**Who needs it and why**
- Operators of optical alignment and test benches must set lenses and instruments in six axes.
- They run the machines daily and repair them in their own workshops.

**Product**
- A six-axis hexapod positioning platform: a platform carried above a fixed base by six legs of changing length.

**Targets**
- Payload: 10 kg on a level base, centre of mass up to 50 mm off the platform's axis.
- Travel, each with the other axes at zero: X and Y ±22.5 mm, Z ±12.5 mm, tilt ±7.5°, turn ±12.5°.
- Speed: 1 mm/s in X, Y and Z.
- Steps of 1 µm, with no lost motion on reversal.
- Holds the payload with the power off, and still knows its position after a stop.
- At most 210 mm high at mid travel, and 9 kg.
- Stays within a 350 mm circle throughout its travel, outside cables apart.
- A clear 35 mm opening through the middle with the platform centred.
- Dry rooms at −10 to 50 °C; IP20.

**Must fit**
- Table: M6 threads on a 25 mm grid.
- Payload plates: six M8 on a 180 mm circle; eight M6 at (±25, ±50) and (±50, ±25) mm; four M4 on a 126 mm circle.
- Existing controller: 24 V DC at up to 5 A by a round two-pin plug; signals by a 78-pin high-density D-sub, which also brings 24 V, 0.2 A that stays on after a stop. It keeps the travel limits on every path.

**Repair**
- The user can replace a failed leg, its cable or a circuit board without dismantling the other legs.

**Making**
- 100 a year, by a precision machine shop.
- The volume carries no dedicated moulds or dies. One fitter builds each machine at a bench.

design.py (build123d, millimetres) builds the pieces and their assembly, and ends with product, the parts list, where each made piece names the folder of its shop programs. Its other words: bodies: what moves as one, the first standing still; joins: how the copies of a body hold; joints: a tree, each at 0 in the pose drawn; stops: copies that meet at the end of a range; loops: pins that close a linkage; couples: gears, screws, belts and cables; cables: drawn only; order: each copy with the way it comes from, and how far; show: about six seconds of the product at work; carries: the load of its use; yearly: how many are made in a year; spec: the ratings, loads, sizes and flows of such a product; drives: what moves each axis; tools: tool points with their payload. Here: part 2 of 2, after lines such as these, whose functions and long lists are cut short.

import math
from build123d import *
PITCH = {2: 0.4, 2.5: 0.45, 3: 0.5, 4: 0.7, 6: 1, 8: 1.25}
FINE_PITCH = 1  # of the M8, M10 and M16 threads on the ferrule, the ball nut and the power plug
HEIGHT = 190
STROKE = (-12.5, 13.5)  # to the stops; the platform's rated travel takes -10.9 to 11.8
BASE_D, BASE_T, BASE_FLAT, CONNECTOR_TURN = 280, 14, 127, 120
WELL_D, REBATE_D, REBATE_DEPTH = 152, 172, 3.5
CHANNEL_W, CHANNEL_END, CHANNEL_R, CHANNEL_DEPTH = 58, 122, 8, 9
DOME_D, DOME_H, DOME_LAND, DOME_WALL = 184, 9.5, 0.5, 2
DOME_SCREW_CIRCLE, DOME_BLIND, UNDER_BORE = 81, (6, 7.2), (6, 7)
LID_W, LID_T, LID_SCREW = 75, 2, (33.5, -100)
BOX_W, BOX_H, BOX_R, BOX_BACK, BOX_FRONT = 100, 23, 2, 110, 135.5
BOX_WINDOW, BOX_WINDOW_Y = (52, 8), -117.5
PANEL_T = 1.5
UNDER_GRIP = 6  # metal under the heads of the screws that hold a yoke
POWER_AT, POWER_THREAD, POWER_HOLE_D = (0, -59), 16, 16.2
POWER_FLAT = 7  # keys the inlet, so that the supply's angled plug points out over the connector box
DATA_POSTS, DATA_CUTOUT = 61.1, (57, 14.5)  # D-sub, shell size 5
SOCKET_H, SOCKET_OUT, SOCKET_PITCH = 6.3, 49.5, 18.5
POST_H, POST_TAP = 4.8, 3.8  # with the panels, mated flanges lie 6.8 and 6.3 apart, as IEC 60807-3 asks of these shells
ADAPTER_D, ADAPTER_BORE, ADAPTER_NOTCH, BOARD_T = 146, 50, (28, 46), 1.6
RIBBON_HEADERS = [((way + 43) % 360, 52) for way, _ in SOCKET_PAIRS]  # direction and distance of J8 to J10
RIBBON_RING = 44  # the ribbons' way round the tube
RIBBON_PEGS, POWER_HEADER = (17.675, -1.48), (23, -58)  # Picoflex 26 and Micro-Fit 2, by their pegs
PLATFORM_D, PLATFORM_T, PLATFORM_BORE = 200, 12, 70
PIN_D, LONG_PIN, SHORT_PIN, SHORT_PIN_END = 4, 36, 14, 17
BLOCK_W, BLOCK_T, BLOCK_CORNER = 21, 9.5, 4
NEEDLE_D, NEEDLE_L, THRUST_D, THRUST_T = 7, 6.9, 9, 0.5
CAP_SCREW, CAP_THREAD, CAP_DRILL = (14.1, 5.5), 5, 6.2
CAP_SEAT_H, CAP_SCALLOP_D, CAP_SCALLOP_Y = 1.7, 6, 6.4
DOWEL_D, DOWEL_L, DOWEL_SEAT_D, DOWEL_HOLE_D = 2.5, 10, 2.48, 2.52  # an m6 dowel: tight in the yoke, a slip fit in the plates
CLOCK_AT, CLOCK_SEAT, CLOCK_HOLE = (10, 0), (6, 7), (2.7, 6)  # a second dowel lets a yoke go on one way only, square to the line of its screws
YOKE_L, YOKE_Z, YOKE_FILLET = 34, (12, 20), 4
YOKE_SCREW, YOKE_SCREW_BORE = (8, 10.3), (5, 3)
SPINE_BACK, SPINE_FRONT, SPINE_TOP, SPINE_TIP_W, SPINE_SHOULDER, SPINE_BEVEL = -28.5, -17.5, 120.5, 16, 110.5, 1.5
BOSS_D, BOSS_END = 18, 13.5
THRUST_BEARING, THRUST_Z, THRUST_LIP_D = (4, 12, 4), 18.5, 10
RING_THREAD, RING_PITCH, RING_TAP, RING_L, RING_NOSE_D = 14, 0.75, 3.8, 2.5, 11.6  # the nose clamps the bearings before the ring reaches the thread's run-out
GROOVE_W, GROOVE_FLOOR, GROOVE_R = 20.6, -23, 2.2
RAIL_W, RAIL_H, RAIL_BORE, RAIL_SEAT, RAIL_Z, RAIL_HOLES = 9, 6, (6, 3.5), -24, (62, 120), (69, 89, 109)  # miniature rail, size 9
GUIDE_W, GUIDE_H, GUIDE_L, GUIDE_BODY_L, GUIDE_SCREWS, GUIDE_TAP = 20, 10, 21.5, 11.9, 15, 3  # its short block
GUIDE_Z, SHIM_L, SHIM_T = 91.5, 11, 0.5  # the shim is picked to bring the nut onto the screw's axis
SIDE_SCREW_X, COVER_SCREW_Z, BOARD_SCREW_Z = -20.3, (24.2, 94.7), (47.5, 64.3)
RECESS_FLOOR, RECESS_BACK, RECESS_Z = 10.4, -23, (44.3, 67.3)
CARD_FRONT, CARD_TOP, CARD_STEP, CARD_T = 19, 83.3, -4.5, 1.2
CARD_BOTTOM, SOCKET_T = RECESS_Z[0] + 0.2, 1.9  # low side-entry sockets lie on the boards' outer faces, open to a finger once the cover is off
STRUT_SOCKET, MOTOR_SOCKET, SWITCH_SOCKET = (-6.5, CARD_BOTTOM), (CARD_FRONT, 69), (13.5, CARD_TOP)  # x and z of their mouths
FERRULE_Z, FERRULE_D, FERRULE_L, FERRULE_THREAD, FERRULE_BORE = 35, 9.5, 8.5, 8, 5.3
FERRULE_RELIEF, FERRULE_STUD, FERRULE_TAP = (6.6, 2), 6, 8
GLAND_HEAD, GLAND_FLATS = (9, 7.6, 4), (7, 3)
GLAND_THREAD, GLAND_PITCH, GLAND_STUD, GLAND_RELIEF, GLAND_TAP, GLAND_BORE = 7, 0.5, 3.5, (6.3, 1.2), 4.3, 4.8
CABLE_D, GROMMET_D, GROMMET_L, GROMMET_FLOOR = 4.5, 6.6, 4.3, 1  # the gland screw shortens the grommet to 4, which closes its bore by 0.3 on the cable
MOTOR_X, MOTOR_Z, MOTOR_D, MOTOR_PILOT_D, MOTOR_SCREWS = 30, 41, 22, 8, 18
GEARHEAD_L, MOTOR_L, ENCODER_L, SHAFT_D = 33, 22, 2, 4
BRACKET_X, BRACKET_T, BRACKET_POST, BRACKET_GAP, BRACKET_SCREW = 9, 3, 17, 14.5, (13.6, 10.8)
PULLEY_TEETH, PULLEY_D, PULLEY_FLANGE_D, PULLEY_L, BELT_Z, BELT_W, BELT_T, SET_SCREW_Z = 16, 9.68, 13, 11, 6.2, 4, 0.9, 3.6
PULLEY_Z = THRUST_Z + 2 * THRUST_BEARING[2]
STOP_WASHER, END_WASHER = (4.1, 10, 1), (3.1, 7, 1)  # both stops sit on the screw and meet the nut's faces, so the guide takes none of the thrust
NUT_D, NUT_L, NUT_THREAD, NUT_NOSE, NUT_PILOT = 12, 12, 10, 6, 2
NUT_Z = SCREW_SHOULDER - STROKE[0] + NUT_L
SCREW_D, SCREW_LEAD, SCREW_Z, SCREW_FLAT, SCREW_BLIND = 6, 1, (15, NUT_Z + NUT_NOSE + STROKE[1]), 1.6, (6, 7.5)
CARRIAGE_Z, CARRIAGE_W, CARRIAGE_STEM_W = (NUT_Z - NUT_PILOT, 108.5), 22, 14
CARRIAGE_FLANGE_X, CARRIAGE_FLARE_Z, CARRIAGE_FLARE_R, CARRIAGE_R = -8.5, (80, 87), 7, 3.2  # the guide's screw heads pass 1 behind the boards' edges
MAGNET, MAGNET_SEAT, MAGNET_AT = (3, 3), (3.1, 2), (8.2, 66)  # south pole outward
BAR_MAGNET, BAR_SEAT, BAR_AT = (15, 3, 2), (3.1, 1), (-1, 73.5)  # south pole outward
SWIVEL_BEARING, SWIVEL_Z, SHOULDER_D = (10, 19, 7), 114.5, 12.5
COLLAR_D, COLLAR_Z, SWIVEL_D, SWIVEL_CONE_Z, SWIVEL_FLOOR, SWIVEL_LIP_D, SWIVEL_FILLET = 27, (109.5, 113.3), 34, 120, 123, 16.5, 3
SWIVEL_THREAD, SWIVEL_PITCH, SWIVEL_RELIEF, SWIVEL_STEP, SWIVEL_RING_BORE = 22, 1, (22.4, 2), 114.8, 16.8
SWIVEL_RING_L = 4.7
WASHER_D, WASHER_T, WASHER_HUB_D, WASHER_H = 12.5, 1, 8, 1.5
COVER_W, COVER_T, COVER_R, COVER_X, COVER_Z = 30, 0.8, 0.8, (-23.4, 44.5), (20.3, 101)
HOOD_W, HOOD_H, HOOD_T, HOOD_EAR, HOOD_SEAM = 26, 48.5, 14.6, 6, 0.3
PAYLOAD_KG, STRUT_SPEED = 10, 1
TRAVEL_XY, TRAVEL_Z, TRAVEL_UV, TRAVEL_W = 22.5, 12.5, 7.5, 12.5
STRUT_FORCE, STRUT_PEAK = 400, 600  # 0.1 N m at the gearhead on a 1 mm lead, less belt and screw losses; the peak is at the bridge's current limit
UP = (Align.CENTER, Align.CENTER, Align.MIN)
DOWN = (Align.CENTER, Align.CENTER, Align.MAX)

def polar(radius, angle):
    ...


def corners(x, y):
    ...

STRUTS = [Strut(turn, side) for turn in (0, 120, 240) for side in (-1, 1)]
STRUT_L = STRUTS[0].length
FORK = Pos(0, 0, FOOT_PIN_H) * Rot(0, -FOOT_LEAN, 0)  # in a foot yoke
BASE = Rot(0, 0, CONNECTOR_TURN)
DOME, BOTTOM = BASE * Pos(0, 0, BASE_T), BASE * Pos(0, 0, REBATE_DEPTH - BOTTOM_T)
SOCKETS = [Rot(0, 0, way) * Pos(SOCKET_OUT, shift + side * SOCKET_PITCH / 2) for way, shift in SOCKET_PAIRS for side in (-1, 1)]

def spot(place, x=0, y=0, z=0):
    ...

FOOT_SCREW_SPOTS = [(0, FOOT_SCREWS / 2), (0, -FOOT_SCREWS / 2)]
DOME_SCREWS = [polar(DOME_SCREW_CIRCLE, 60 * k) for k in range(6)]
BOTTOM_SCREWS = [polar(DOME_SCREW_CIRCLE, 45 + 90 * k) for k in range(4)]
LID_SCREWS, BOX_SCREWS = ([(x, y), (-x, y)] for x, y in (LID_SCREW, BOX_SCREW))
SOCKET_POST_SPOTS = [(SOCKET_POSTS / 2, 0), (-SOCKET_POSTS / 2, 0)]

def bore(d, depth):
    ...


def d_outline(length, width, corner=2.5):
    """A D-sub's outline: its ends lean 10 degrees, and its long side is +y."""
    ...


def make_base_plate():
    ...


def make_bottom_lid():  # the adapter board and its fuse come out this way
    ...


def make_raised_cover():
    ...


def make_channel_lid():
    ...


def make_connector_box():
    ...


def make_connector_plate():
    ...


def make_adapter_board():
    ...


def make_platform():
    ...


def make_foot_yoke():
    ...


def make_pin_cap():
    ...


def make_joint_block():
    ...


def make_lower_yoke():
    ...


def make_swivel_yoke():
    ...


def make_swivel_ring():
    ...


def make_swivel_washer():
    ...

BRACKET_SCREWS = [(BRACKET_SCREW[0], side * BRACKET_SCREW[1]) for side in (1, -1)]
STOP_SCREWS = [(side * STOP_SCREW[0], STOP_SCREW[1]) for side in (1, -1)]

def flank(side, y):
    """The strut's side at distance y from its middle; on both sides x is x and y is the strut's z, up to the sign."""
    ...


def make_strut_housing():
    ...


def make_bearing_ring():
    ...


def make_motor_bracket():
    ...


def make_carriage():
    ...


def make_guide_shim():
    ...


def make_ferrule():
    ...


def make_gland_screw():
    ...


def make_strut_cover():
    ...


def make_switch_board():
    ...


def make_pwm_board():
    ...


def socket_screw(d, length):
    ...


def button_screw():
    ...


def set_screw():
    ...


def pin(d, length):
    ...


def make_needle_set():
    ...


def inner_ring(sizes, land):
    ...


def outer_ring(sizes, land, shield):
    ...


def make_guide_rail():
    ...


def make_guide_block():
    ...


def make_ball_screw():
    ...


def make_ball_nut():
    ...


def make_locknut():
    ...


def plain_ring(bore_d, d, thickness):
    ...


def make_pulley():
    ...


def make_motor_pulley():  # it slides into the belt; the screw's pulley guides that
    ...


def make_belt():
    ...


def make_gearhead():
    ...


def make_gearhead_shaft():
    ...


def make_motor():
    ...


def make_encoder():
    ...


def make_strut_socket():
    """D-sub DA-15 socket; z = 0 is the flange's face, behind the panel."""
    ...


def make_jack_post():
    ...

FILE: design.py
def make_hood():
    """Die-cast hood in two halves, with its DA-15 plug; z = 0 is the panel."""
    sections = [(HOOD_W, 35, 1), (19.5, 39.5, 4), (HOOD_T, 45, 7)]  # width, height and corner, from the shoulder to the neck
    (_, shoulder, _), (_, neck, round_neck) = sections[0], sections[-1]
    ear_l, ear_w, ledge, screw, pocket = 38.4, 10, 4.5, (9.4, 32), (5.4, 3.6)
    with BuildPart() as hood:
        for width, z, corner in sections:
            with BuildSketch(Plane.XY.offset(z)):
                RectangleRounded(width, HOOD_T, corner)
        loft()
        for width, corner, start, end in ((HOOD_T, round_neck, neck, HOOD_H), (HOOD_W, 1, POST_H, shoulder), (29, 0.5, POST_H, POST_H + ledge), (19, 0.5, 1.5, POST_H)):
            with BuildSketch(Plane.XY.offset(start)):
                RectangleRounded(width, HOOD_T, corner)
            extrude(amount=end - start)
        with BuildSketch(Plane.YZ):  # the ears, humped under the locking screws
            with Locations((0, POST_H)):
                Polygon((-ear_w / 2, 0), (ear_w / 2, 0), (ear_w / 2, ledge), (ear_w / 4, HOOD_EAR), (-ear_w / 4, HOOD_EAR), (-ear_w / 2, ledge), align=None)
        extrude(amount=ear_l / 2, both=True)
        with BuildSketch(Plane.XZ):  # the seam
            with Locations((0, POST_H + HOOD_EAR)):
                Rectangle(ear_l, HOOD_H, align=(Align.CENTER, Align.MIN))
            half = [(width / 2 - 2 * HOOD_SEAM, z) for width, z, _ in [(HOOD_W, 0, 0), *sections, (HOOD_T, HOOD_H - HOOD_SEAM, 0)]]
            Polygon(*half, *[(-x, z) for x, z in half[::-1]], align=None, mode=Mode.SUBTRACT)
        extrude(amount=HOOD_SEAM / 2, both=True, mode=Mode.SUBTRACT)
        for side in (1, -1):  # pockets and heads of the screws that close the halves
            floor = flank(side, HOOD_T / 2 - pocket[1])
            with BuildSketch(floor):
                with Locations([(end * (screw[0] + pocket[0] / 2), -side * screw[1]) for end in (1, -1)]):
                    SlotCenterToCenter(pocket[0], pocket[0])
            extrude(amount=pocket[1], mode=Mode.SUBTRACT)
            with Locations([floor.location * Pos(end * screw[0], -side * screw[1]) for end in (1, -1)]):
                Cylinder(2.2, 2.4, align=UP)
                with Locations((0, 0, 2.4)):
                    Box(0.6, 2.6, 1, align=DOWN, mode=Mode.SUBTRACT)
                    Box(2.6, 0.6, 1, align=DOWN, mode=Mode.SUBTRACT)
        extrude(Plane.XY.offset(POST_H) * d_outline(25.8, 9, 3), amount=-5.9)  # the plug's shell
        extrude(Plane.XY.offset(POST_H) * d_outline(24.8, 8), amount=-5.9, mode=Mode.SUBTRACT)
        with Locations([(x, y, POST_H + HOOD_EAR) for x, y in SOCKET_POST_SPOTS]):
            bore(3.2, HOOD_EAR)
        with Locations((0, 0, HOOD_H)):
            bore(CABLE_D + 0.5, 12)
    return hood.part


def make_lock_screw():
    with BuildPart() as screw:
        Cylinder(4.4 / 2, 2.2, align=UP)
        Cylinder(3 / 2, HOOD_EAR + 3, align=DOWN)
        with Locations((0, 0, 2.2)):
            Box(0.8, 5, 1, align=DOWN, mode=Mode.SUBTRACT)
    return screw.part


def make_data_plug():
    """High-density D-sub, 78 pins; z = 0 is the flange's face, behind the panel."""
    with BuildPart() as plug:
        with BuildSketch():
            RectangleRounded(66.9, 15.4, 1)
        extrude(amount=-1)
        Box(54, 12, 8, align=DOWN)
        extrude(d_outline(53.8, 12), amount=6)
        extrude(d_outline(52.8, 11, 2), amount=6, mode=Mode.SUBTRACT)
        with GridLocations(DATA_POSTS, 0, 2, 1):
            Cylinder(2.6, 6, align=DOWN)
            bore(3, 6)
    return plug.part


def make_power_plug():
    with BuildPart() as plug:
        Cylinder(10, 3, align=UP)
        Cylinder(6.25, 16, align=UP)
        Cylinder(POWER_THREAD / 2, 8, align=DOWN)
        with Locations((0, -POWER_FLAT, 0)):
            Box(POWER_THREAD, 2, 8, align=(Align.CENTER, Align.MAX, Align.MAX), mode=Mode.SUBTRACT)
        with Locations((0, 0, 16)):
            bore(9, 9)
        with Locations((2, 0, 14), (-2, 0, 14)):
            Cylinder(0.75, 25, align=DOWN)
    return plug.part


def make_plug_nut():
    with BuildPart() as nut:
        with BuildSketch():
            RegularPolygon(19 / 2, 6, major_radius=False)
            Circle(POWER_THREAD / 2, mode=Mode.SUBTRACT)
        extrude(amount=-3)
    return nut.part


def make_cable_grommet():
    with BuildPart() as grommet:
        Cylinder(GROMMET_D / 2, GROMMET_L, align=UP)
        Cylinder(FERRULE_BORE / 2, GROMMET_FLOOR + SPINE_FRONT - SPINE_BACK, align=DOWN)  # its sleeve lines the way through the spine
        Hole(CABLE_D / 2)
    return grommet.part


def make_magnet():
    with BuildPart() as magnet:
        Cylinder(MAGNET[0] / 2, MAGNET[1], align=UP)
    return magnet.part


def make_bar_magnet():
    with BuildPart() as magnet:
        Box(BAR_MAGNET[1], BAR_MAGNET[0], BAR_MAGNET[2], align=UP)
    return magnet.part


# ---- Places, strut by strut
FLIP, TO_X, TO_Y = Rot(180, 0, 0), Rot(0, 90, 0), Rot(-90, 0, 0)
HALF_TURN = [Rot(0, 0, 0), Rot(0, 0, 180)]
FRAMES, SWIVELS = [s.frame for s in STRUTS], [s.swivel for s in STRUTS]
FEET = [place for s in STRUTS for place in (s.foot, s.head)]
BLOCKS = [place for s in STRUTS for place in (s.frame, s.upper_block)]
FORKS = [place for s in STRUTS for place in (s.foot * FORK * Rot(0, 0, 90), s.frame * FLIP, s.swivel * Pos(0, 0, STRUT_L), s.head * FORK * Rot(0, 0, 90))]
CAPS = [fork * turn for fork in FORKS for turn in HALF_TURN]
PANEL = DOME * Plane((0, -BOX_FRONT, BOX_H / 2), x_dir=(1, 0, 0), z_dir=(0, -1, 0)).location
DOME_TOP, DOME_CEILING = DOME * Pos(0, 0, DOME_H), DOME * Pos(0, 0, DOME_H - DOME_WALL)
HOODS = [DOME_TOP * place for place in SOCKETS]
ADAPTER = DOME_CEILING * Pos(0, 0, -SOCKET_H - BOARD_T)
CARD_FACE = RECESS_FLOOR + CARD_T
FERRULE = Pos(SPINE_BACK, 0, FERRULE_Z) * Rot(0, -90, 0)


def sideways(side, x, y, z):
    return Pos(x, side * y, z) * Rot(-side * 90, 0, 0)


def each(piece, frames, *places):
    """A copy of the piece at each place in each frame."""
    return [frame * place * piece for frame in frames for place in places or [Location()]]


if __name__ == "__main__":
    m2x4, m2x6, m3x6, m3x8, m3x12, m4x12 = (socket_screw(d, length) for d, length in ((2, 4), (2, 6), (3, 6), (3, 8), (3, 12), (4, 12)))
    jack_post, thrust_places = make_jack_post(), [Pos(0, 0, THRUST_Z + k * THRUST_BEARING[2]) for k in (1, 0)]
    assembly = Compound(children=[
        BASE * make_base_plate(),  # Base plate-1
        BOTTOM * make_bottom_lid(),  # Bottom lid-1
        *each(button_screw(), [BOTTOM], *[Pos(x, y) * FLIP for x, y in BOTTOM_SCREWS]),  # Bottom screw
        DOME * make_raised_cover(),  # Raised cover-1
        DOME * make_channel_lid(),  # Channel lid-1
        DOME * make_connector_box(),  # Connector box-1
        PANEL * make_connector_plate(),  # Connector plate-1
        PANEL * make_data_plug(),  # Data plug-1
        *each(jack_post, [PANEL], Pos(DATA_POSTS / 2, 0, PANEL_T), Pos(-DATA_POSTS / 2, 0, PANEL_T)),  # Data jack post
        *each(button_screw(), [Location()], *[DOME * Pos(x, y, LID_T) for x, y in LID_SCREWS], *[PANEL * Pos(x, 0, PANEL_T) for x, _ in BOX_SCREWS]),  # Lid screw
        *each(m3x12, [DOME], *[Pos(x, y, UNDER_BORE[1] - BASE_T) * FLIP for x, y in DOME_SCREWS + BOX_SCREWS]),  # Base screw
        DOME_TOP * Pos(*POWER_AT) * make_power_plug(),  # Power plug-1
        DOME_CEILING * Pos(*POWER_AT) * make_plug_nut(),  # Power plug nut-1
        ADAPTER * make_adapter_board(),  # Adapter board-1
        *each(make_strut_socket(), [DOME_CEILING], *SOCKETS),  # Strut socket
        *each(jack_post, HOODS, *[Pos(x, y) for x, y in SOCKET_POST_SPOTS]),  # Jack post
        *each(make_hood(), HOODS),  # Plug hood
        *each(make_lock_screw(), HOODS, *[Pos(x, y, POST_H + HOOD_EAR) for x, y in SOCKET_POST_SPOTS]),  # Hood screw
        Pos(0, 0, HEIGHT - PLATFORM_T) * make_platform(),  # Platform-1
        *each(make_foot_yoke(), FEET),  # Foot yoke
        *each(pin(DOWEL_D, DOWEL_L), FEET, Pos(0, 0, -DOWEL_L / 2), Pos(*CLOCK_AT, -DOWEL_L / 2)),  # Dowel
        *each(m4x12, FEET, *[Pos(x, y, -UNDER_GRIP) * FLIP for x, y in FOOT_SCREW_SPOTS]),  # Foot screw
        *each(make_joint_block(), BLOCKS),  # Joint block
        *each(make_needle_set(), BLOCKS, *[Rot(0, 0, 90 * k) * TO_X * Pos(0, 0, BLOCK_W / 2) for k in range(4)]),  # Needle bearing
        *each(pin(PIN_D, LONG_PIN), BLOCKS, TO_Y * Pos(0, 0, -LONG_PIN / 2)),  # Long pin
        *each(pin(PIN_D, SHORT_PIN), BLOCKS, *[turn * TO_X * Pos(0, 0, SHORT_PIN_END - SHORT_PIN) for turn in HALF_TURN]),  # Short pin
        *each(make_pin_cap(), CAPS),  # Pin cap
        *each(m2x6, CAPS, *[Pos(CAP_SCREW[0], side * CAP_SCREW[1], CAP_SEAT_H) for side in (1, -1)]),  # Cap screw
        *each(make_lower_yoke(), FRAMES),  # Lower yoke
        *each(socket_screw(2.5, 10), FRAMES, *[Pos(x, y, YOKE_Z[0] + YOKE_SCREW_BORE[1]) * FLIP for x, y in corners(*YOKE_SCREW)]),  # Yoke screw
        *each(make_strut_housing(), FRAMES),  # Strut housing
        *each(outer_ring(THRUST_BEARING, 6.2, 9.8), FRAMES, *thrust_places),  # Screw bearing outer
        *each(inner_ring(THRUST_BEARING, 6.2), FRAMES, *thrust_places),  # Screw bearing inner
        *each(make_bearing_ring(), FRAMES, Pos(0, 0, BOSS_END)),  # Bearing ring
        *each(make_ball_screw(), FRAMES),  # Ball screw
        *each(make_ball_nut(), FRAMES, Pos(0, 0, NUT_Z)),  # Ball nut
        *each(plain_ring(*STOP_WASHER), FRAMES, Pos(0, 0, PULLEY_Z + PULLEY_L)),  # Stop washer
        *each(plain_ring(*END_WASHER), FRAMES, Pos(0, 0, SCREW_Z[1])),  # End washer
        *each(m3x6, FRAMES, Pos(0, 0, SCREW_Z[1] + END_WASHER[2])),  # End screw
        *each(make_locknut(), FRAMES, Pos(0, 0, THRUST_Z)),  # Locknut
        *each(make_pulley(), FRAMES, Pos(0, 0, PULLEY_Z)),  # Pulley
        *each(make_motor_pulley(), FRAMES, Pos(MOTOR_X, 0, PULLEY_Z)),  # Motor pulley
        *each(set_screw(), FRAMES, *[sideways(1, x, SCREW_FLAT + 3, PULLEY_Z + SET_SCREW_Z) for x in (0, MOTOR_X)]),  # Set screw
        *each(make_belt(), FRAMES, Pos(0, 0, PULLEY_Z + BELT_Z)),  # Belt
        *each(make_motor_bracket(), FRAMES),  # Motor bracket
        *each(socket_screw(2.5, 20), FRAMES, *[Pos(x, y, MOTOR_Z) for x, y in BRACKET_SCREWS]),  # Bracket screw
        *each(make_gearhead(), FRAMES, Pos(MOTOR_X, 0, MOTOR_Z)),  # Gearhead
        *each(make_gearhead_shaft(), FRAMES, Pos(MOTOR_X, 0, MOTOR_Z)),  # Gearhead shaft
        *each(make_motor(), FRAMES, Pos(MOTOR_X, 0, MOTOR_Z + GEARHEAD_L)),  # Motor
        *each(make_encoder(), FRAMES, Pos(MOTOR_X, 0, MOTOR_Z + GEARHEAD_L + MOTOR_L)),  # Encoder
        *each(m2x6, FRAMES, *[Pos(MOTOR_X, side * MOTOR_SCREWS / 2, MOTOR_Z - BRACKET_T) * FLIP for side in (1, -1)]),  # Motor screw
        *each(make_guide_rail(), FRAMES, Pos(RAIL_SEAT, 0, 0)),  # Guide rail
        *each(m3x6, FRAMES, *[Pos(RAIL_SEAT + RAIL_H - RAIL_BORE[1], 0, z) * TO_X for z in RAIL_HOLES]),  # Rail screw
        *each(make_guide_block(), FRAMES, Pos(RAIL_SEAT, 0, GUIDE_Z)),  # Guide block
        *each(m2x4, FRAMES, *[Pos(GROOVE_FLOOR, y, z) * TO_X for y, z in STOP_SCREWS]),  # Stop screw
        *each(make_carriage(), FRAMES),  # Carriage
        *each(make_guide_shim(), FRAMES, Plane.YZ.offset(RAIL_SEAT + GUIDE_H).location * Pos(0, GUIDE_Z)),  # Guide shim
        *each(m3x8, FRAMES, *[Pos(CARRIAGE_FLANGE_X, side * GUIDE_SCREWS / 2, GUIDE_Z) * TO_X for side in (1, -1)]),  # Carriage screw
        *each(make_magnet(), FRAMES, sideways(1, MAGNET_AT[0], CARRIAGE_STEM_W / 2 - MAGNET_SEAT[1], MAGNET_AT[1])),  # Magnet
        *each(make_bar_magnet(), FRAMES, sideways(1, BAR_AT[0], CARRIAGE_STEM_W / 2 - BAR_SEAT[1], BAR_AT[1])),  # Bar magnet
        *each(make_swivel_yoke(), SWIVELS),  # Swivel yoke
        *each(outer_ring(SWIVEL_BEARING, 12.6, 16.8), FRAMES, Pos(0, 0, SWIVEL_Z)),  # Swivel bearing outer
        *each(inner_ring(SWIVEL_BEARING, 12.6), FRAMES, Pos(0, 0, SWIVEL_Z)),  # Swivel bearing inner
        *each(make_swivel_ring(), SWIVELS, Pos(0, 0, SWIVEL_Z - SWIVEL_RING_L)),  # Swivel ring
        *each(make_swivel_washer(), FRAMES, Pos(0, 0, SWIVEL_Z + SWIVEL_BEARING[2])),  # Swivel washer
        *each(socket_screw(4, 8), FRAMES, Pos(0, 0, SWIVEL_Z + SWIVEL_BEARING[2] + WASHER_H)),  # Swivel screw
        *each(make_switch_board(), FRAMES, Plane((0, CARD_FACE, 0), (1, 0, 0), (0, -1, 0)).location),  # Switch board
        *each(make_pwm_board(), FRAMES, Plane((0, -CARD_FACE, 0), (-1, 0, 0), (0, 1, 0)).location),  # PWM board
        *each(m2x6, FRAMES, *[sideways(side, SIDE_SCREW_X, CARD_FACE, z) for side in (1, -1) for z in BOARD_SCREW_Z]),  # Board screw
        *each(make_ferrule(), FRAMES, FERRULE),  # Ferrule
        *each(make_cable_grommet(), FRAMES, FERRULE * Pos(0, 0, GROMMET_FLOOR)),  # Cable grommet
        *each(make_gland_screw(), FRAMES, FERRULE * Pos(0, 0, FERRULE_L)),  # Gland screw
        *each(make_strut_cover(), FRAMES),  # Strut cover
        *each(m2x4, FRAMES, *[sideways(side, SIDE_SCREW_X, COVER_W / 2, z) for side in (1, -1) for z in COVER_SCREW_Z]),  # Cover screw
    ])


# ---- The product
ALUMINIUM = "aluminium 6061-T6"
# Set screws, cap, motor, carriage, end and swivel screws, the ball nut, the ferrule and both threaded rings go in with thread lock.
GEAR_MOTOR = "DC gear motor 4 W, coreless 22 mm, 36 V winding, 69:1 backlash-free spur gearhead 0.1 N m, magnetic encoder 512 lines"
BALL_SCREW = "ground stainless ball screw 6 x 1 with preloaded nut"
THRUST_NAME = "stainless angular contact ball bearing 4 x 12 x 4, of a pair matched for preload"
SWIVEL_NAME = "stainless double-row angular contact ball bearing 3800-2Z, 10 x 19 x 7, preloaded"


def thread(male, d, start, end, pitch=None):
    return {"male": male, "d": d, "pitch": pitch or PITCH[d], "from": list(start), "to": list(end)}


def along_z(male, d, start, end, pitch=None, x=0, y=0):
    return thread(male, d, (x, y, start), (x, y, end), pitch)


def made(name, material=ALUMINIUM, finish="#c4c4c6 matt nickel", **more):
    return {name: {"folder": name.lower().replace(" ", "_"), "material": material, "finish": finish, **more}}


def bought(name, what, grams, material="stainless steel 304", finish="stainless steel", **more):
    return {name: {"bought": what, "grams": grams, "material": material, "finish": finish, **more}}


def standard(**names):
    return {name.replace("_", " "): {"bought": size, "finish": "stainless steel"} for name, size in names.items()}


SET_SCREW_THREAD = [thread(False, 2.5, (0, 5, SET_SCREW_Z), (0, 2, SET_SCREW_Z))]
pieces = {
    **made("Base plate"), **made("Raised cover"), **made("Channel lid"), **made("Connector box"), **made("Platform"),
    **made("Connector plate", "stainless steel 304", "stainless steel"), **made("Bottom lid", "stainless steel 304", "stainless steel"),
    **made("Guide shim", "stainless steel 304", "stainless steel"),
    **made("Foot yoke"), **made("Lower yoke"), **made("Motor bracket"),
    **made("Pin cap", "stainless steel 420", "stainless steel"),
    **made("Joint block", "stainless steel 420", "stainless steel"),
    **made("Strut housing", threads=[along_z(False, RING_THREAD, BOSS_END, BOSS_END + RING_TAP, RING_PITCH),
                                     thread(False, FERRULE_THREAD, (SPINE_BACK, 0, FERRULE_Z), (SPINE_BACK + FERRULE_TAP, 0, FERRULE_Z), FINE_PITCH)]),
    **made("Bearing ring", "stainless steel 303", "stainless steel", threads=[along_z(True, RING_THREAD, 0, RING_L, RING_PITCH)]),
    **made("Ferrule", "stainless steel 303", "stainless steel", threads=[along_z(True, FERRULE_THREAD, -FERRULE_RELIEF[1], -FERRULE_STUD, FINE_PITCH),
                                                                         along_z(False, GLAND_THREAD, FERRULE_L, FERRULE_L - GLAND_TAP, GLAND_PITCH)]),
    **made("Gland screw", "stainless steel 303", "stainless steel", threads=[along_z(True, GLAND_THREAD, -GLAND_RELIEF[1], -GLAND_STUD, GLAND_PITCH)]),
    **made("Carriage", "stainless steel 303", "stainless steel"),
    **made("Swivel yoke", threads=[along_z(False, SWIVEL_THREAD, COLLAR_Z[0], SWIVEL_STEP - SWIVEL_RELIEF[1], SWIVEL_PITCH)]),
    **made("Swivel ring", "stainless steel 303", "stainless steel", threads=[along_z(True, SWIVEL_THREAD, 0, SWIVEL_RING_L, SWIVEL_PITCH)]),
    **made("Swivel washer", "stainless steel 420", "stainless steel"),
    **made("Strut cover", "stainless steel 304", "stainless steel"),
    **made("Adapter board", "FR4", "green plastic"), **made("PWM board", "FR4", "green plastic"), **made("Switch board", "FR4", "green plastic"),
    **standard(Lid_screw="ISO7380 M3x6", Bottom_screw="ISO7380 M3x6", Base_screw="ISO4762 M3x12", Foot_screw="ISO4762 M4x12", Cap_screw="ISO4762 M2x6", Yoke_screw="ISO4762 M2.5x10",
               Bracket_screw="ISO4762 M2.5x20", Motor_screw="ISO4762 M2x6", Rail_screw="ISO4762 M3x6", Stop_screw="ISO4762 M2x4", Carriage_screw="ISO4762 M3x8",
               End_screw="ISO4762 M3x6", Swivel_screw="ISO4762 M4x8", Board_screw="ISO4762 M2x6", Cover_screw="ISO4762 M2x4", Set_screw="ISO4026 M2.5x3", Dowel="ISO2338 2.5x10", Magnet="MAGNET 3x3"),
    **bought("Long pin", "hardened and ground stainless pin 4 x 36", 3.5, "stainless steel 420"),
    **bought("Short pin", "hardened and ground stainless pin 4 x 14", 1.4, "stainless steel 420"),
    **bought("Needle bearing", "stainless needle roller bearing 4 x 7 x 7, needles sorted for preload, with thrust washer", 1.1, "stainless steel 420"),
    **bought("Stop washer", "hardened and ground stainless washer 4.1 x 10 x 1", 0.5, "stainless steel 420"),
    **bought("End washer", "hardened and ground stainless washer 3.1 x 7 x 1", 0.25, "stainless steel 420"),
    **bought("Bar magnet", "neodymium block magnet 15 x 3 x 2, N42, magnetised through its thickness", 0.7, "mild steel S235", "nickel"),
    **bought("Screw bearing outer", THRUST_NAME, 1.5, "stainless steel 420"), **bought("Screw bearing inner", THRUST_NAME, 0.6, "stainless steel 420"),
    **bought("Swivel bearing outer", SWIVEL_NAME, 5.5, "stainless steel 420"), **bought("Swivel bearing inner", SWIVEL_NAME, 2.5, "stainless steel 420"),
    **bought("Ball screw", BALL_SCREW, 11, "stainless steel 420", threads=[along_z(True, SHAFT_D, SCREW_Z[0], THRUST_Z + 0.5, 0.5), along_z(False, 3, SCREW_Z[1], SCREW_Z[1] - SCREW_BLIND[0])]),
    **bought("Ball nut", BALL_SCREW, 10, "stainless steel 420", threads=[along_z(True, NUT_THREAD, 0, NUT_NOSE, FINE_PITCH)]),
    **bought("Locknut", "precision bearing locknut M4 x 0.5, self-locking", 0.7, threads=[along_z(False, SHAFT_D, -3, 0, 0.5)]),
    **bought("Guide rail", "stainless miniature profile rail, size 9, 58 long", 20, "stainless steel 420"),
    **bought("Guide block", "short recirculating ball block with steel end plates, for a miniature profile rail, size 9", 12, "stainless steel 420",
             threads=[thread(False, 3, (GUIDE_H, y, 0), (GUIDE_H - GUIDE_TAP, y, 0)) for y in (GUIDE_SCREWS / 2, -GUIDE_SCREWS / 2)]),
    **bought("Pulley", "flanged GT2 timing pulley, 16 teeth, bore 4", 1.7, ALUMINIUM, "aluminium", threads=SET_SCREW_THREAD),
    **bought("Motor pulley", "GT2 timing pulley without flanges, 16 teeth, bore 4", 1.6, ALUMINIUM, "aluminium", threads=SET_SCREW_THREAD),
    **bought("Belt", "GT2 toothed belt 92 x 4, polyurethane with aramid cords", 0.5, "TPU", "#c9a56a rubber"),
    **bought("Cable grommet", "sleeve grommet with a 6.6 x 4.3 collar, for a 4.5 mm cable, fluororubber", 0.3, "rubber FKM", "white rubber"),
    **bought("Gearhead", GEAR_MOTOR, 77, threads=[along_z(False, 2, 0, 4, y=y) for y in (MOTOR_SCREWS / 2, -MOTOR_SCREWS / 2)]),
    **bought("Gearhead shaft", GEAR_MOTOR, 3), **bought("Motor", GEAR_MOTOR, 46, finish="blackened steel"), **bought("Encoder", GEAR_MOTOR, 2, "PPS-GF40", "black plastic"),
    **bought("Strut socket", "D-sub DA-15 socket, upright, for boards", 9, finish="nickel", threads=[along_z(False, 3, 0, -5, x=x) for x, _ in SOCKET_POST_SPOTS]),
    **bought("Plug hood", "D-sub DA-15 plug in a die-cast hood", 48, "zinc", "#948e84 matt nickel"),
    **bought("Hood screw", "D-sub locking screw M3", 0.8, threads=[along_z(True, 3, -HOOD_EAR + 1, -HOOD_EAR - 3)]),
    **{name: bought(name, "D-sub jack post M3, 4.8 high", 1, threads=[along_z(True, 3, 0, -6), along_z(False, 3, POST_H, POST_H - POST_TAP)])[name] for name in ("Jack post", "Data jack post")},
    **bought("Data plug", "high-density D-sub panel plug, 78 pins", 22, finish="nickel", threads=[along_z(False, 3, 0, -6, x=x) for x in (DATA_POSTS / 2, -DATA_POSTS / 2)]),
    **bought("Power plug", "round keyed panel connector, 2 pins, 24 V 8 A", 18, "brass C360", "nickel", threads=[along_z(True, POWER_THREAD, 0, -8, FINE_PITCH)]),
    **bought("Power plug nut", "panel nut M16 x 1", 3, "brass C360", "nickel", threads=[along_z(False, POWER_THREAD, 0, -3, FINE_PITCH)]),
}

PER_STRUT = {"Foot yoke": 2, "Dowel": 4, "Foot screw": 4, "Joint block": 2, "Needle bearing": 8, "Long pin": 2, "Short pin": 4, "Pin cap": 8, "Cap screw": 16, "Yoke screw": 4,
             "Screw bearing outer": 2, "Screw bearing inner": 2, "Set screw": 2, "Bracket screw": 2, "Motor screw": 2, "Rail screw": 3, "Stop screw": 2,
             "Carriage screw": 2, "Board screw": 4, "Cover screw": 4, "Hood screw": 2, "Jack post": 2}


def series(name, count):
    return [f"{name}-{k + 1}" for k in range(count)]


def xyz(vector):
    return [round(v, 6) for v in vector]


def put(copies, way=None, travel=30, **more):
    return {"put": copies, **({"from": xyz(way), "travel": travel} if way is not None else {}), **more}


def way_in(place, x=0, y=0, z=0):
    return spot(place, x, y, z) - place.position


def run(d, finish, *points):
    return {"d": d, "finish": finish, "through": [[body, xyz(at), xyz(Vector(way).normalized())] for body, at, way in points]}


bodies, joins, joints, loops, couples, stops, drives, cables = {"base": [], "platform": ["Platform-1"]}, [], [], [], [], [], [], []
strut_steps, strut_places = [], []
CABLE_LOOP = [((21, -74, 50.5), (-1, 0.6, 0.8)), ((3.8, -61, 82), (-0.25, 0.3, 1))]
INLET_LOOP = [((24, -72, 51), (-0.8, 0.8, 0.8)), ((15, -55, 80), (0, 0.3, 1))]  # struts 3 and 4 leave a way 26 wide over the power inlet for the supply's plug
LOOP_TOP, HOOD_RISE = 113, 13
LEAD_Y, LEAD_X, LEAD_TOP = CARD_FACE + SOCKET_T / 2, 15, 94  # the leads inside lie between board and cover, and cross between carriage and motor

for k, strut in enumerate(STRUTS):
    n = k + 1

    def own(name, *which):
        """This strut's copies of a piece: all, or those named by their place in the strut."""
        count = PER_STRUT.get(name, 1)
        return [f"{name}-{k * count + j + 1}" for j in which or range(count)]

    def fork_copies(fork):
        return own("Pin cap", 2 * fork, 2 * fork + 1), own("Cap screw", *range(4 * fork, 4 * fork + 4))

    def foot_copies(end):
        caps, screws = fork_copies(3 * end)
        return own("Foot yoke", end) + own("Dowel", 2 * end, 2 * end + 1) + own("Foot screw", 2 * end, 2 * end + 1) + own("Long pin", end) + caps + screws

    def all_of(*names):
        return [copy for name in names for copy in own(name)]

    low_block, housing, carriage, swivel, high_block, spindle, motor = (f"{name} {n}" for name in ("lower block", "housing", "carriage", "swivel yoke", "upper block", "spindle", "motor shaft"))
    bodies["base"] += foot_copies(0)
    bodies["platform"] += foot_copies(1)
    bodies[low_block] = own("Joint block", 0) + own("Needle bearing", 0, 1, 2, 3)
    bodies[high_block] = own("Joint block", 1) + own("Needle bearing", 4, 5, 6, 7)
    bodies[housing] = sum(fork_copies(1), own("Short pin", 0, 1)) + all_of(
        "Strut housing", "Lower yoke", "Yoke screw", "Screw bearing outer", "Bearing ring", "Belt", "Motor bracket", "Bracket screw", "Gearhead", "Motor", "Encoder", "Motor screw",
        "Guide rail", "Rail screw", "Stop screw", "Switch board", "PWM board", "Board screw", "Ferrule", "Cable grommet", "Gland screw", "Strut cover", "Cover screw")
    bodies[carriage] = all_of("Carriage", "Ball nut", "Guide block", "Guide shim", "Carriage screw", "Magnet", "Bar magnet", "Swivel bearing inner", "Swivel washer", "Swivel screw")
    bodies[swivel] = sum(fork_copies(2), own("Short pin", 2, 3)) + all_of("Swivel yoke", "Swivel bearing outer", "Swivel ring")
    bodies[spindle] = all_of("Ball screw", "Screw bearing inner", "Locknut", "Pulley", "Stop washer", "End washer", "End screw") + own("Set screw", 0)
    bodies[motor] = all_of("Gearhead shaft", "Motor pulley") + own("Set screw", 1)

    frame, x_way, y_way, z_way = strut.frame, strut.motor_way, strut.foot_axis, strut.along

    def hinge(name, on, moves, at, axis):
        return {"name": f"{name} {n}", "type": "hinge", "on": on, "moves": moves, "at": xyz(at), "axis": xyz(axis)}

    joints += [hinge("foot tilt", "base", low_block, strut.low, y_way), hinge("foot lean", low_block, housing, strut.low, x_way),
               {"name": f"strut {n}", "type": "slide", "on": housing, "moves": carriage, "at": xyz(spot(frame, RAIL_SEAT + RAIL_H / 2, 0, GUIDE_Z)), "axis": xyz(z_way), "range": list(STROKE)},
               hinge("swivel", carriage, swivel, spot(frame, z=SWIVEL_Z + SWIVEL_BEARING[2] / 2), z_way), hinge("head lean", swivel, high_block, strut.high, strut.swivel_axis),
               hinge("screw", housing, spindle, spot(frame, z=THRUST_Z + THRUST_BEARING[2]), z_way), hinge("motor", housing, motor, spot(frame, MOTOR_X, 0, MOTOR_Z), z_way)]
    if k == 0:
        joints.append(hinge("head tilt", high_block, "platform", strut.high, strut.head_axis))
    else:
        loops += [{"between": [high_block, "platform"], "at": xyz(strut.high + strut.head_axis * side * (BLOCK_W - NEEDLE_L) / 2), "axis": xyz(strut.head_axis)} for side in (1, -1)]
    couples += [{"follows": f"screw {n}", "drive": f"strut {n}", "ratio": -360 / SCREW_LEAD, "between": all_of("Ball screw", "Ball nut"), "unit": True},
                {"follows": f"motor {n}", "drive": f"screw {n}", "between": all_of("Motor pulley", "Pulley"), "belt": own("Belt")[0]}]
    stops += [{"joint": f"strut {n}", "at": STROKE[0], "between": all_of("Ball nut", "Stop washer")}, {"joint": f"strut {n}", "at": STROKE[1], "between": all_of("Ball nut", "End washer")}]
    drives.append({"joint": f"strut {n}", "by": all_of("Motor", "Gearhead shaft"), "rated": STRUT_FORCE, "peak": STRUT_PEAK, "speed": STRUT_SPEED})
    joins += [own("Dowel", j) + own("Foot yoke", j // 2) + ["press"] for j in range(4)] + [all_of(magnet, "Carriage") + ["glue"] for magnet in ("Magnet", "Bar magnet")]
    joins += [all_of("Cable grommet", "Ferrule") + ["press"], [f"Strut socket-{n}", "Adapter board-1", "solder"]]
    pins = 2 * own("Long pin", 0) + own("Short pin") + 2 * own("Long pin", 1)
    joins += [[held, cap, "clamp"] for held, cap in zip(pins, own("Pin cap"))]

    def clamp_steps(fork):
        (caps, screws), way = fork_copies(fork), way_in(FORKS[4 * k + fork], z=1)
        aside = way_in(FORKS[4 * k + fork], x=1)
        return [put([cap], path=[xyz(way * 2.2), xyz(aside * side * 25)]) for cap, side in zip(caps, (1, -1))] + [
            put(screws[j:j + 2], path=[xyz(way * 6.2), xyz(aside * side * 25)]) for j, side in ((0, 1), (2, -1))]

    def block_group(end):
        place = BLOCKS[2 * k + end]
        ways = [way_in(place, *polar(1, 90 * j)) for j in range(4)]
        return {"group": f"joint {n}{'ab'[end]}", "steps": [
            put(own("Joint block", end)), *[put(own("Needle bearing", 4 * end + j), ways[j], 10) for j in range(4)], put(own("Long pin", end), ways[1], 32),
            put(own("Short pin", 2 * end), ways[0], 10), put(own("Short pin", 2 * end + 1), ways[2], 10)]}

    def foot_group(end):
        return {"group": f"foot {n}{'ab'[end]}", "steps": [put(own("Foot yoke", end)), put(own("Dowel", 2 * end, 2 * end + 1), way_in(FEET[2 * k + end], z=-1), 8)]}

    strut_steps += [
        {"group": f"spindle {n}", "steps": [
            put(all_of("Ball screw", "Ball nut")), put(own("End washer"), z_way, 5), put(own("End screw"), z_way, 10),
            put(own("Stop washer"), -z_way, 25), put(own("Pulley"), -z_way, 25), put(own("Set screw", 0), y_way, 8)]},
        {"group": f"slide {n}", "steps": [put(own("Carriage")), put(all_of("Magnet", "Bar magnet"), y_way, 8)]},
        # The gland is threaded on the cable before its plugs go on; the finished lead's inner plug passes the spine's keyhole
        {"group": f"gland {n}", "steps": [put(own("Ferrule")), put(own("Cable grommet"), -x_way, 22), put(own("Gland screw"), -x_way, 6)]},
        {"group": f"swivel {n}", "steps": [put(own("Swivel yoke")), put(all_of("Swivel bearing outer", "Swivel bearing inner"), -z_way, 15), put(own("Swivel ring"), -z_way, 8)]},
        block_group(0), block_group(1), foot_group(0), foot_group(1),
        {"group": f"leg {n}", "steps": [
            put(own("Strut housing")), put(own("Guide rail"), x_way, 50), put(own("Rail screw"), x_way, 50), put(own("Guide block"), z_way, 45), put(own("Stop screw"), x_way, 50),
            *[put(own("Screw bearing outer", j) + own("Screw bearing inner", j), -z_way, 15) for j in (0, 1)], put(own("Bearing ring"), -z_way, 8),
            put([f"@spindle {n}"], z_way, 110), put(own("Locknut"), -z_way, 8),
            put(own("Belt"), in_place="threaded"), put(own("Motor bracket"), z_way, 100), put(own("Bracket screw"), z_way, 100),  # the belt is dropped slack over the screw's pulley
            # The nut is screwed into its pilot and run down to the bearings, so that it places the carriage; the shim that fills the gap goes in, and the screws are tightened last
            put([f"@slide {n}"], z_way, 60), put(own("Guide shim"), y_way, 30), put(own("Carriage screw"), x_way, 25),
            # The motor stands at the inner end of its slots while its pulley slides up into the belt, and is then drawn out to tension it
            put(all_of("Gearhead", "Gearhead shaft", "Motor", "Encoder"), z_way, 20), put(own("Motor pulley"), -z_way, 15), put(own("Set screw", 1), y_way, 15), put(own("Motor screw"), -z_way, 20),
            put([f"@swivel {n}"], z_way, 15), put(own("Swivel washer"), z_way, 20), put(own("Swivel screw"), z_way, 25),
            put(own("Lower yoke"), -z_way, 10), put(own("Yoke screw"), -z_way, 30),
            put(own("Switch board"), y_way, 10), put(own("Board screw", 0, 1), y_way, 10), put(own("PWM board"), -y_way, 10), put(own("Board screw", 2, 3), -y_way, 10),
            put([f"@gland {n}"], -x_way, 13), put(own("Strut cover"), x_way, 70), put(own("Cover screw", 0, 1), y_way, 8), put(own("Cover screw", 2, 3), -y_way, 8),
            put([f"@joint {n}a"], -z_way, 10), *clamp_steps(1), put([f"@foot {n}a"], way_in(strut.foot * FORK, z=-1), 15), *clamp_steps(0),
            put([f"@joint {n}b"], z_way, 10), *clamp_steps(2), put([f"@foot {n}b"], way_in(strut.head * FORK, z=-1), 15), *clamp_steps(3)]}]
    # A post through both apertures holds the platform at its height. One strut at a time comes in short, is screwed to the base, and runs out onto its upper dowels;
    strut_places += [put([f"@leg {n}"], path=[[0, 0, 6], xyz(Vector(0, -150, 0).rotate(Axis.Z, 120 * (k // 2)))], **({"aside": {"Platform-1": [0, 0, 12]}} if k else {})),
                     put(own("Foot screw", 0, 1), (0, 0, -1), 20)]
    if k == 0:
        strut_places.append(put(["Platform-1"], (0, 0, 1), 20))

    def in_sector(x, y, z):
        return Vector(x if k % 2 else -x, y, z).rotate(Axis.Z, 120 * (k // 2))

    def inside(*points):
        return [(housing, spot(frame, *at), way_in(frame, *way)) for at, way in points]

    loop = INLET_LOOP if 120 * (k // 2) == CONNECTOR_TURN else CABLE_LOOP
    hood, rise = HOODS[(k + 1) % 6], in_sector(*loop[-1][0])
    fall = spot(hood, z=HOOD_H + HOOD_RISE)
    span = Vector(fall.X - rise.X, fall.Y - rise.Y, 0)
    crown = Vector(rise.X, rise.Y, LOOP_TOP) + span / 2
    cables += [
        run(CABLE_D, "#dfe1e5 plastic", *inside(((SPINE_FRONT + 1, 0, FERRULE_Z), (-1, 0, 0)), ((SPINE_BACK - FERRULE_L - GLAND_HEAD[2], 0, FERRULE_Z), (-1, 0, 0))),
            *[("base", in_sector(*at), in_sector(*way)) for at, way in loop], ("base", crown, span), ("base", fall, (0, 0, -1)), ("base", spot(hood, z=HOOD_H - 10), (0, 0, -1))),
        run(2.5, "#dfe1e5 plastic", *inside(((SPINE_FRONT + 1, 0, FERRULE_Z), (1, 0, 0)), ((-9.5, -6, FERRULE_Z), (0.4, -1, 0)), ((STRUT_SOCKET[0], -LEAD_Y, STRUT_SOCKET[1] - 1), (0, 0, 1)))),
        run(1, "grey plastic", *inside(((MOTOR_X - 10, 0, MOTOR_Z + GEARHEAD_L + MOTOR_L + 0.8), (-1, 0, 0)), ((LEAD_X + 2, -6, LEAD_TOP + 2), (0.3, -1, -0.3)),
                                       ((MOTOR_SOCKET[0] + 6, -LEAD_Y, MOTOR_SOCKET[1] + 7), (0, 0, -1)), ((MOTOR_SOCKET[0], -LEAD_Y, MOTOR_SOCKET[1]), (-1, 0, 0)))),
        run(0.8, "grey plastic", *inside(((SWITCH_SOCKET[0], LEAD_Y, SWITCH_SOCKET[1]), (0, 0, 1)), ((LEAD_X, 0, LEAD_TOP), (0, -1, 0)), ((SWITCH_SOCKET[0], -LEAD_Y, SWITCH_SOCKET[1]), (0, 0, -1))))]

# Drive supply: 24 V DC, limited to 5 A, from the controller by the power plug and its two leads to J7 of the adapter board (2 A slow fuse, surge diode, polarity switch).
# +24 V goes on by a 0.5 A resettable fuse, a strut socket and a strut cable to J1 of each PWM board, whose DRV8870 bridge (3.6 A) drives the motor by the motor lead at J2.
# The 114 ohm motor takes 0.03 A under the payload and 0.05 A at 400 N; it would stall at 0.21 A, but the bridge chops at 0.1 A, a mean of 0.065 A.
# Logic supply: the controller's unswitched 24 V, 0.2 A, by the data plug and J8; on the adapter board two diodes join it and the drive supply into LOGIC (0.5 A resettable fuse).
# LOGIC has a core of its own in each strut cable. From it each PWM board makes +5 V, 0.1 A, for its encoder (motor lead), line driver, gates and three Hall switches (switch lead, J3).
# Sign, magnitude, enable, reference, limits and encoder pairs run by the strut cables, J8 to J10 and three ribbons to the data plug.
# The reference is low over the short half of the stroke and high over the long half. A limit switch bars its own direction at the bridge, 1 mm before the stop.
# The stop button is the controller's and cuts the drive supply only: encoders and switches stay alive, and no position is lost.


def in_base(*points):
    return [("base", spot(DOME, *at), way_in(DOME, *way)) for at, way in points]


for x, colour in ((2, "red plastic"), (-2, "black plastic")):
    cables.append(run(1.5, colour, *in_base(((x, POWER_AT[1], DOME_H - 11), (0, 0, -1)), ((x + 5.5, POWER_AT[1] - x / 2, -7), (1, -x / 10, 0)), ((POWER_HEADER[0], POWER_HEADER[1] - x, -6), (1, 0, 0)))))
for (way, out), lane, layer in zip(RIBBON_HEADERS, (0, -8, 8), (0, 1.1, 2.2)):  # 33 wide, folded at their turns and stacked in the channel; drawn by their thickness
    turn, in_well, in_channel = -1 if way < 90 else 1, REBATE_DEPTH - BASE_T + 0.8, 0.8 - CHANNEL_DEPTH + layer
    start = [((*polar(out, way), -8), (*polar(1, way + 90 * turn), 0))] + [
        ((*polar(RIBBON_RING, a), in_well + layer / 2), (*polar(1, a + 90 * turn), 0)) for a in range(way + 45 * turn, 230 if turn > 0 else -50, 45 * turn)]
    cables.append(run(1, "grey plastic", *in_base(*start, ((lane, -72, in_channel), (0, -1, 0)), ((lane, -108, in_channel), (0, -1, 0)),
                                                  ((lane, BOX_WINDOW_Y - 1.1 + layer, 2), (0, 0, 1)), ((lane, 8 - BOX_FRONT, BOX_H / 2 + 1.1 - layer), (0, -1, 0)))))

down, up, outward = (0, 0, -1), (0, 0, 1), way_in(PANEL, z=1)
order = [
    *strut_steps,
    {"group": "adapter", "steps": [put(["Adapter board-1"]), put(series("Strut socket", 6), up, 10)]},
    {"group": "dome", "steps": [put(["Raised cover-1"]), put(["Power plug-1"], up, 15), put(["Power plug nut-1"], down, 25), put(["@adapter"], down, 30), put(series("Jack post", 12), up, 10)]},
    {"group": "panel", "steps": [put(["Connector plate-1"]), put(["Data plug-1"], -outward, 10), put(series("Data jack post", 2), outward, 10)]},
    put(["Base plate-1"]), put(["@dome"], up, 20), put(["Connector box-1"], up, 10), put(series("Base screw", 8), down, 20),
    put(["@panel"], outward, 15), put(series("Lid screw", 4)[2:], outward, 10), put(["Channel lid-1"], up, 30), put(series("Lid screw", 2), up, 30),
    put(["Bottom lid-1"], down, 10), put(series("Bottom screw", 4), down, 10),
    *strut_places, put([f"Foot screw-{4 * k + j}" for k in range(6) for j in (3, 4)], up, 20),
    # The post is drawn out, and each plug is reached through the platform's aperture; its locking screws are captive in it
    *[step for k, hood in enumerate(HOODS) for step in (
        {"group": f"plug {k + 1}", "steps": [put([f"Plug hood-{k + 1}"]), put([f"Hood screw-{2 * k + j}" for j in (1, 2)], up, 10)]},
        put([f"@plug {k + 1}"], path=[[0, 0, 8], xyz(way_in(hood, x=-SOCKET_OUT)), [0, 0, HEIGHT]]))]]


def pose(x=0, y=0, z=0, u=0, v=0, w=0, seconds=0.6):
    """The six struts' changes of length for a pose of the platform about the middle of its underside."""
    pivot = Pos(0, 0, HEIGHT - PLATFORM_T)
    move = Pos(x, y, z) * pivot * Rot(u, v, w) * pivot.inverse()
    return {"move": {f"strut {k + 1}": round((spot(move, *s.high) - s.low).length - s.length, 2) for k, s in enumerate(STRUTS)}, "seconds": seconds}


product = {
    "name": "Six-axis hexapod positioning robot", "yearly": 100, "pieces": pieces, "bodies": bodies, "joins": joins, "joints": joints, "loops": loops, "couples": couples,
    "stops": stops, "drives": drives, "cables": cables, "order": order,
    "tools": [{"on": "Platform-1", "at": [0, 0, HEIGHT], "payload_kg": PAYLOAD_KG}],
    "carries": [{"on": ["Platform-1"], "newtons": 9.81 * PAYLOAD_KG}],
    "show": [pose(z=TRAVEL_Z), pose(z=-TRAVEL_Z, seconds=0.8), pose(x=TRAVEL_XY), pose(y=TRAVEL_XY), pose(x=-TRAVEL_XY), pose(y=-TRAVEL_XY),
             pose(u=TRAVEL_UV), pose(v=TRAVEL_UV), pose(w=TRAVEL_W), pose(w=-TRAVEL_W, seconds=0.8), pose()],
    "spec": {"grams": 8000, "size": [None, None, HEIGHT], "volts": 24, "watts": 120, "ip": 20, "celsius": [-10, 50],  # the watts are the supply's limit, and the draw is about 10
             "mates": [["Platform-1", size] for size in ("M4", "M6", "M8")]},
}
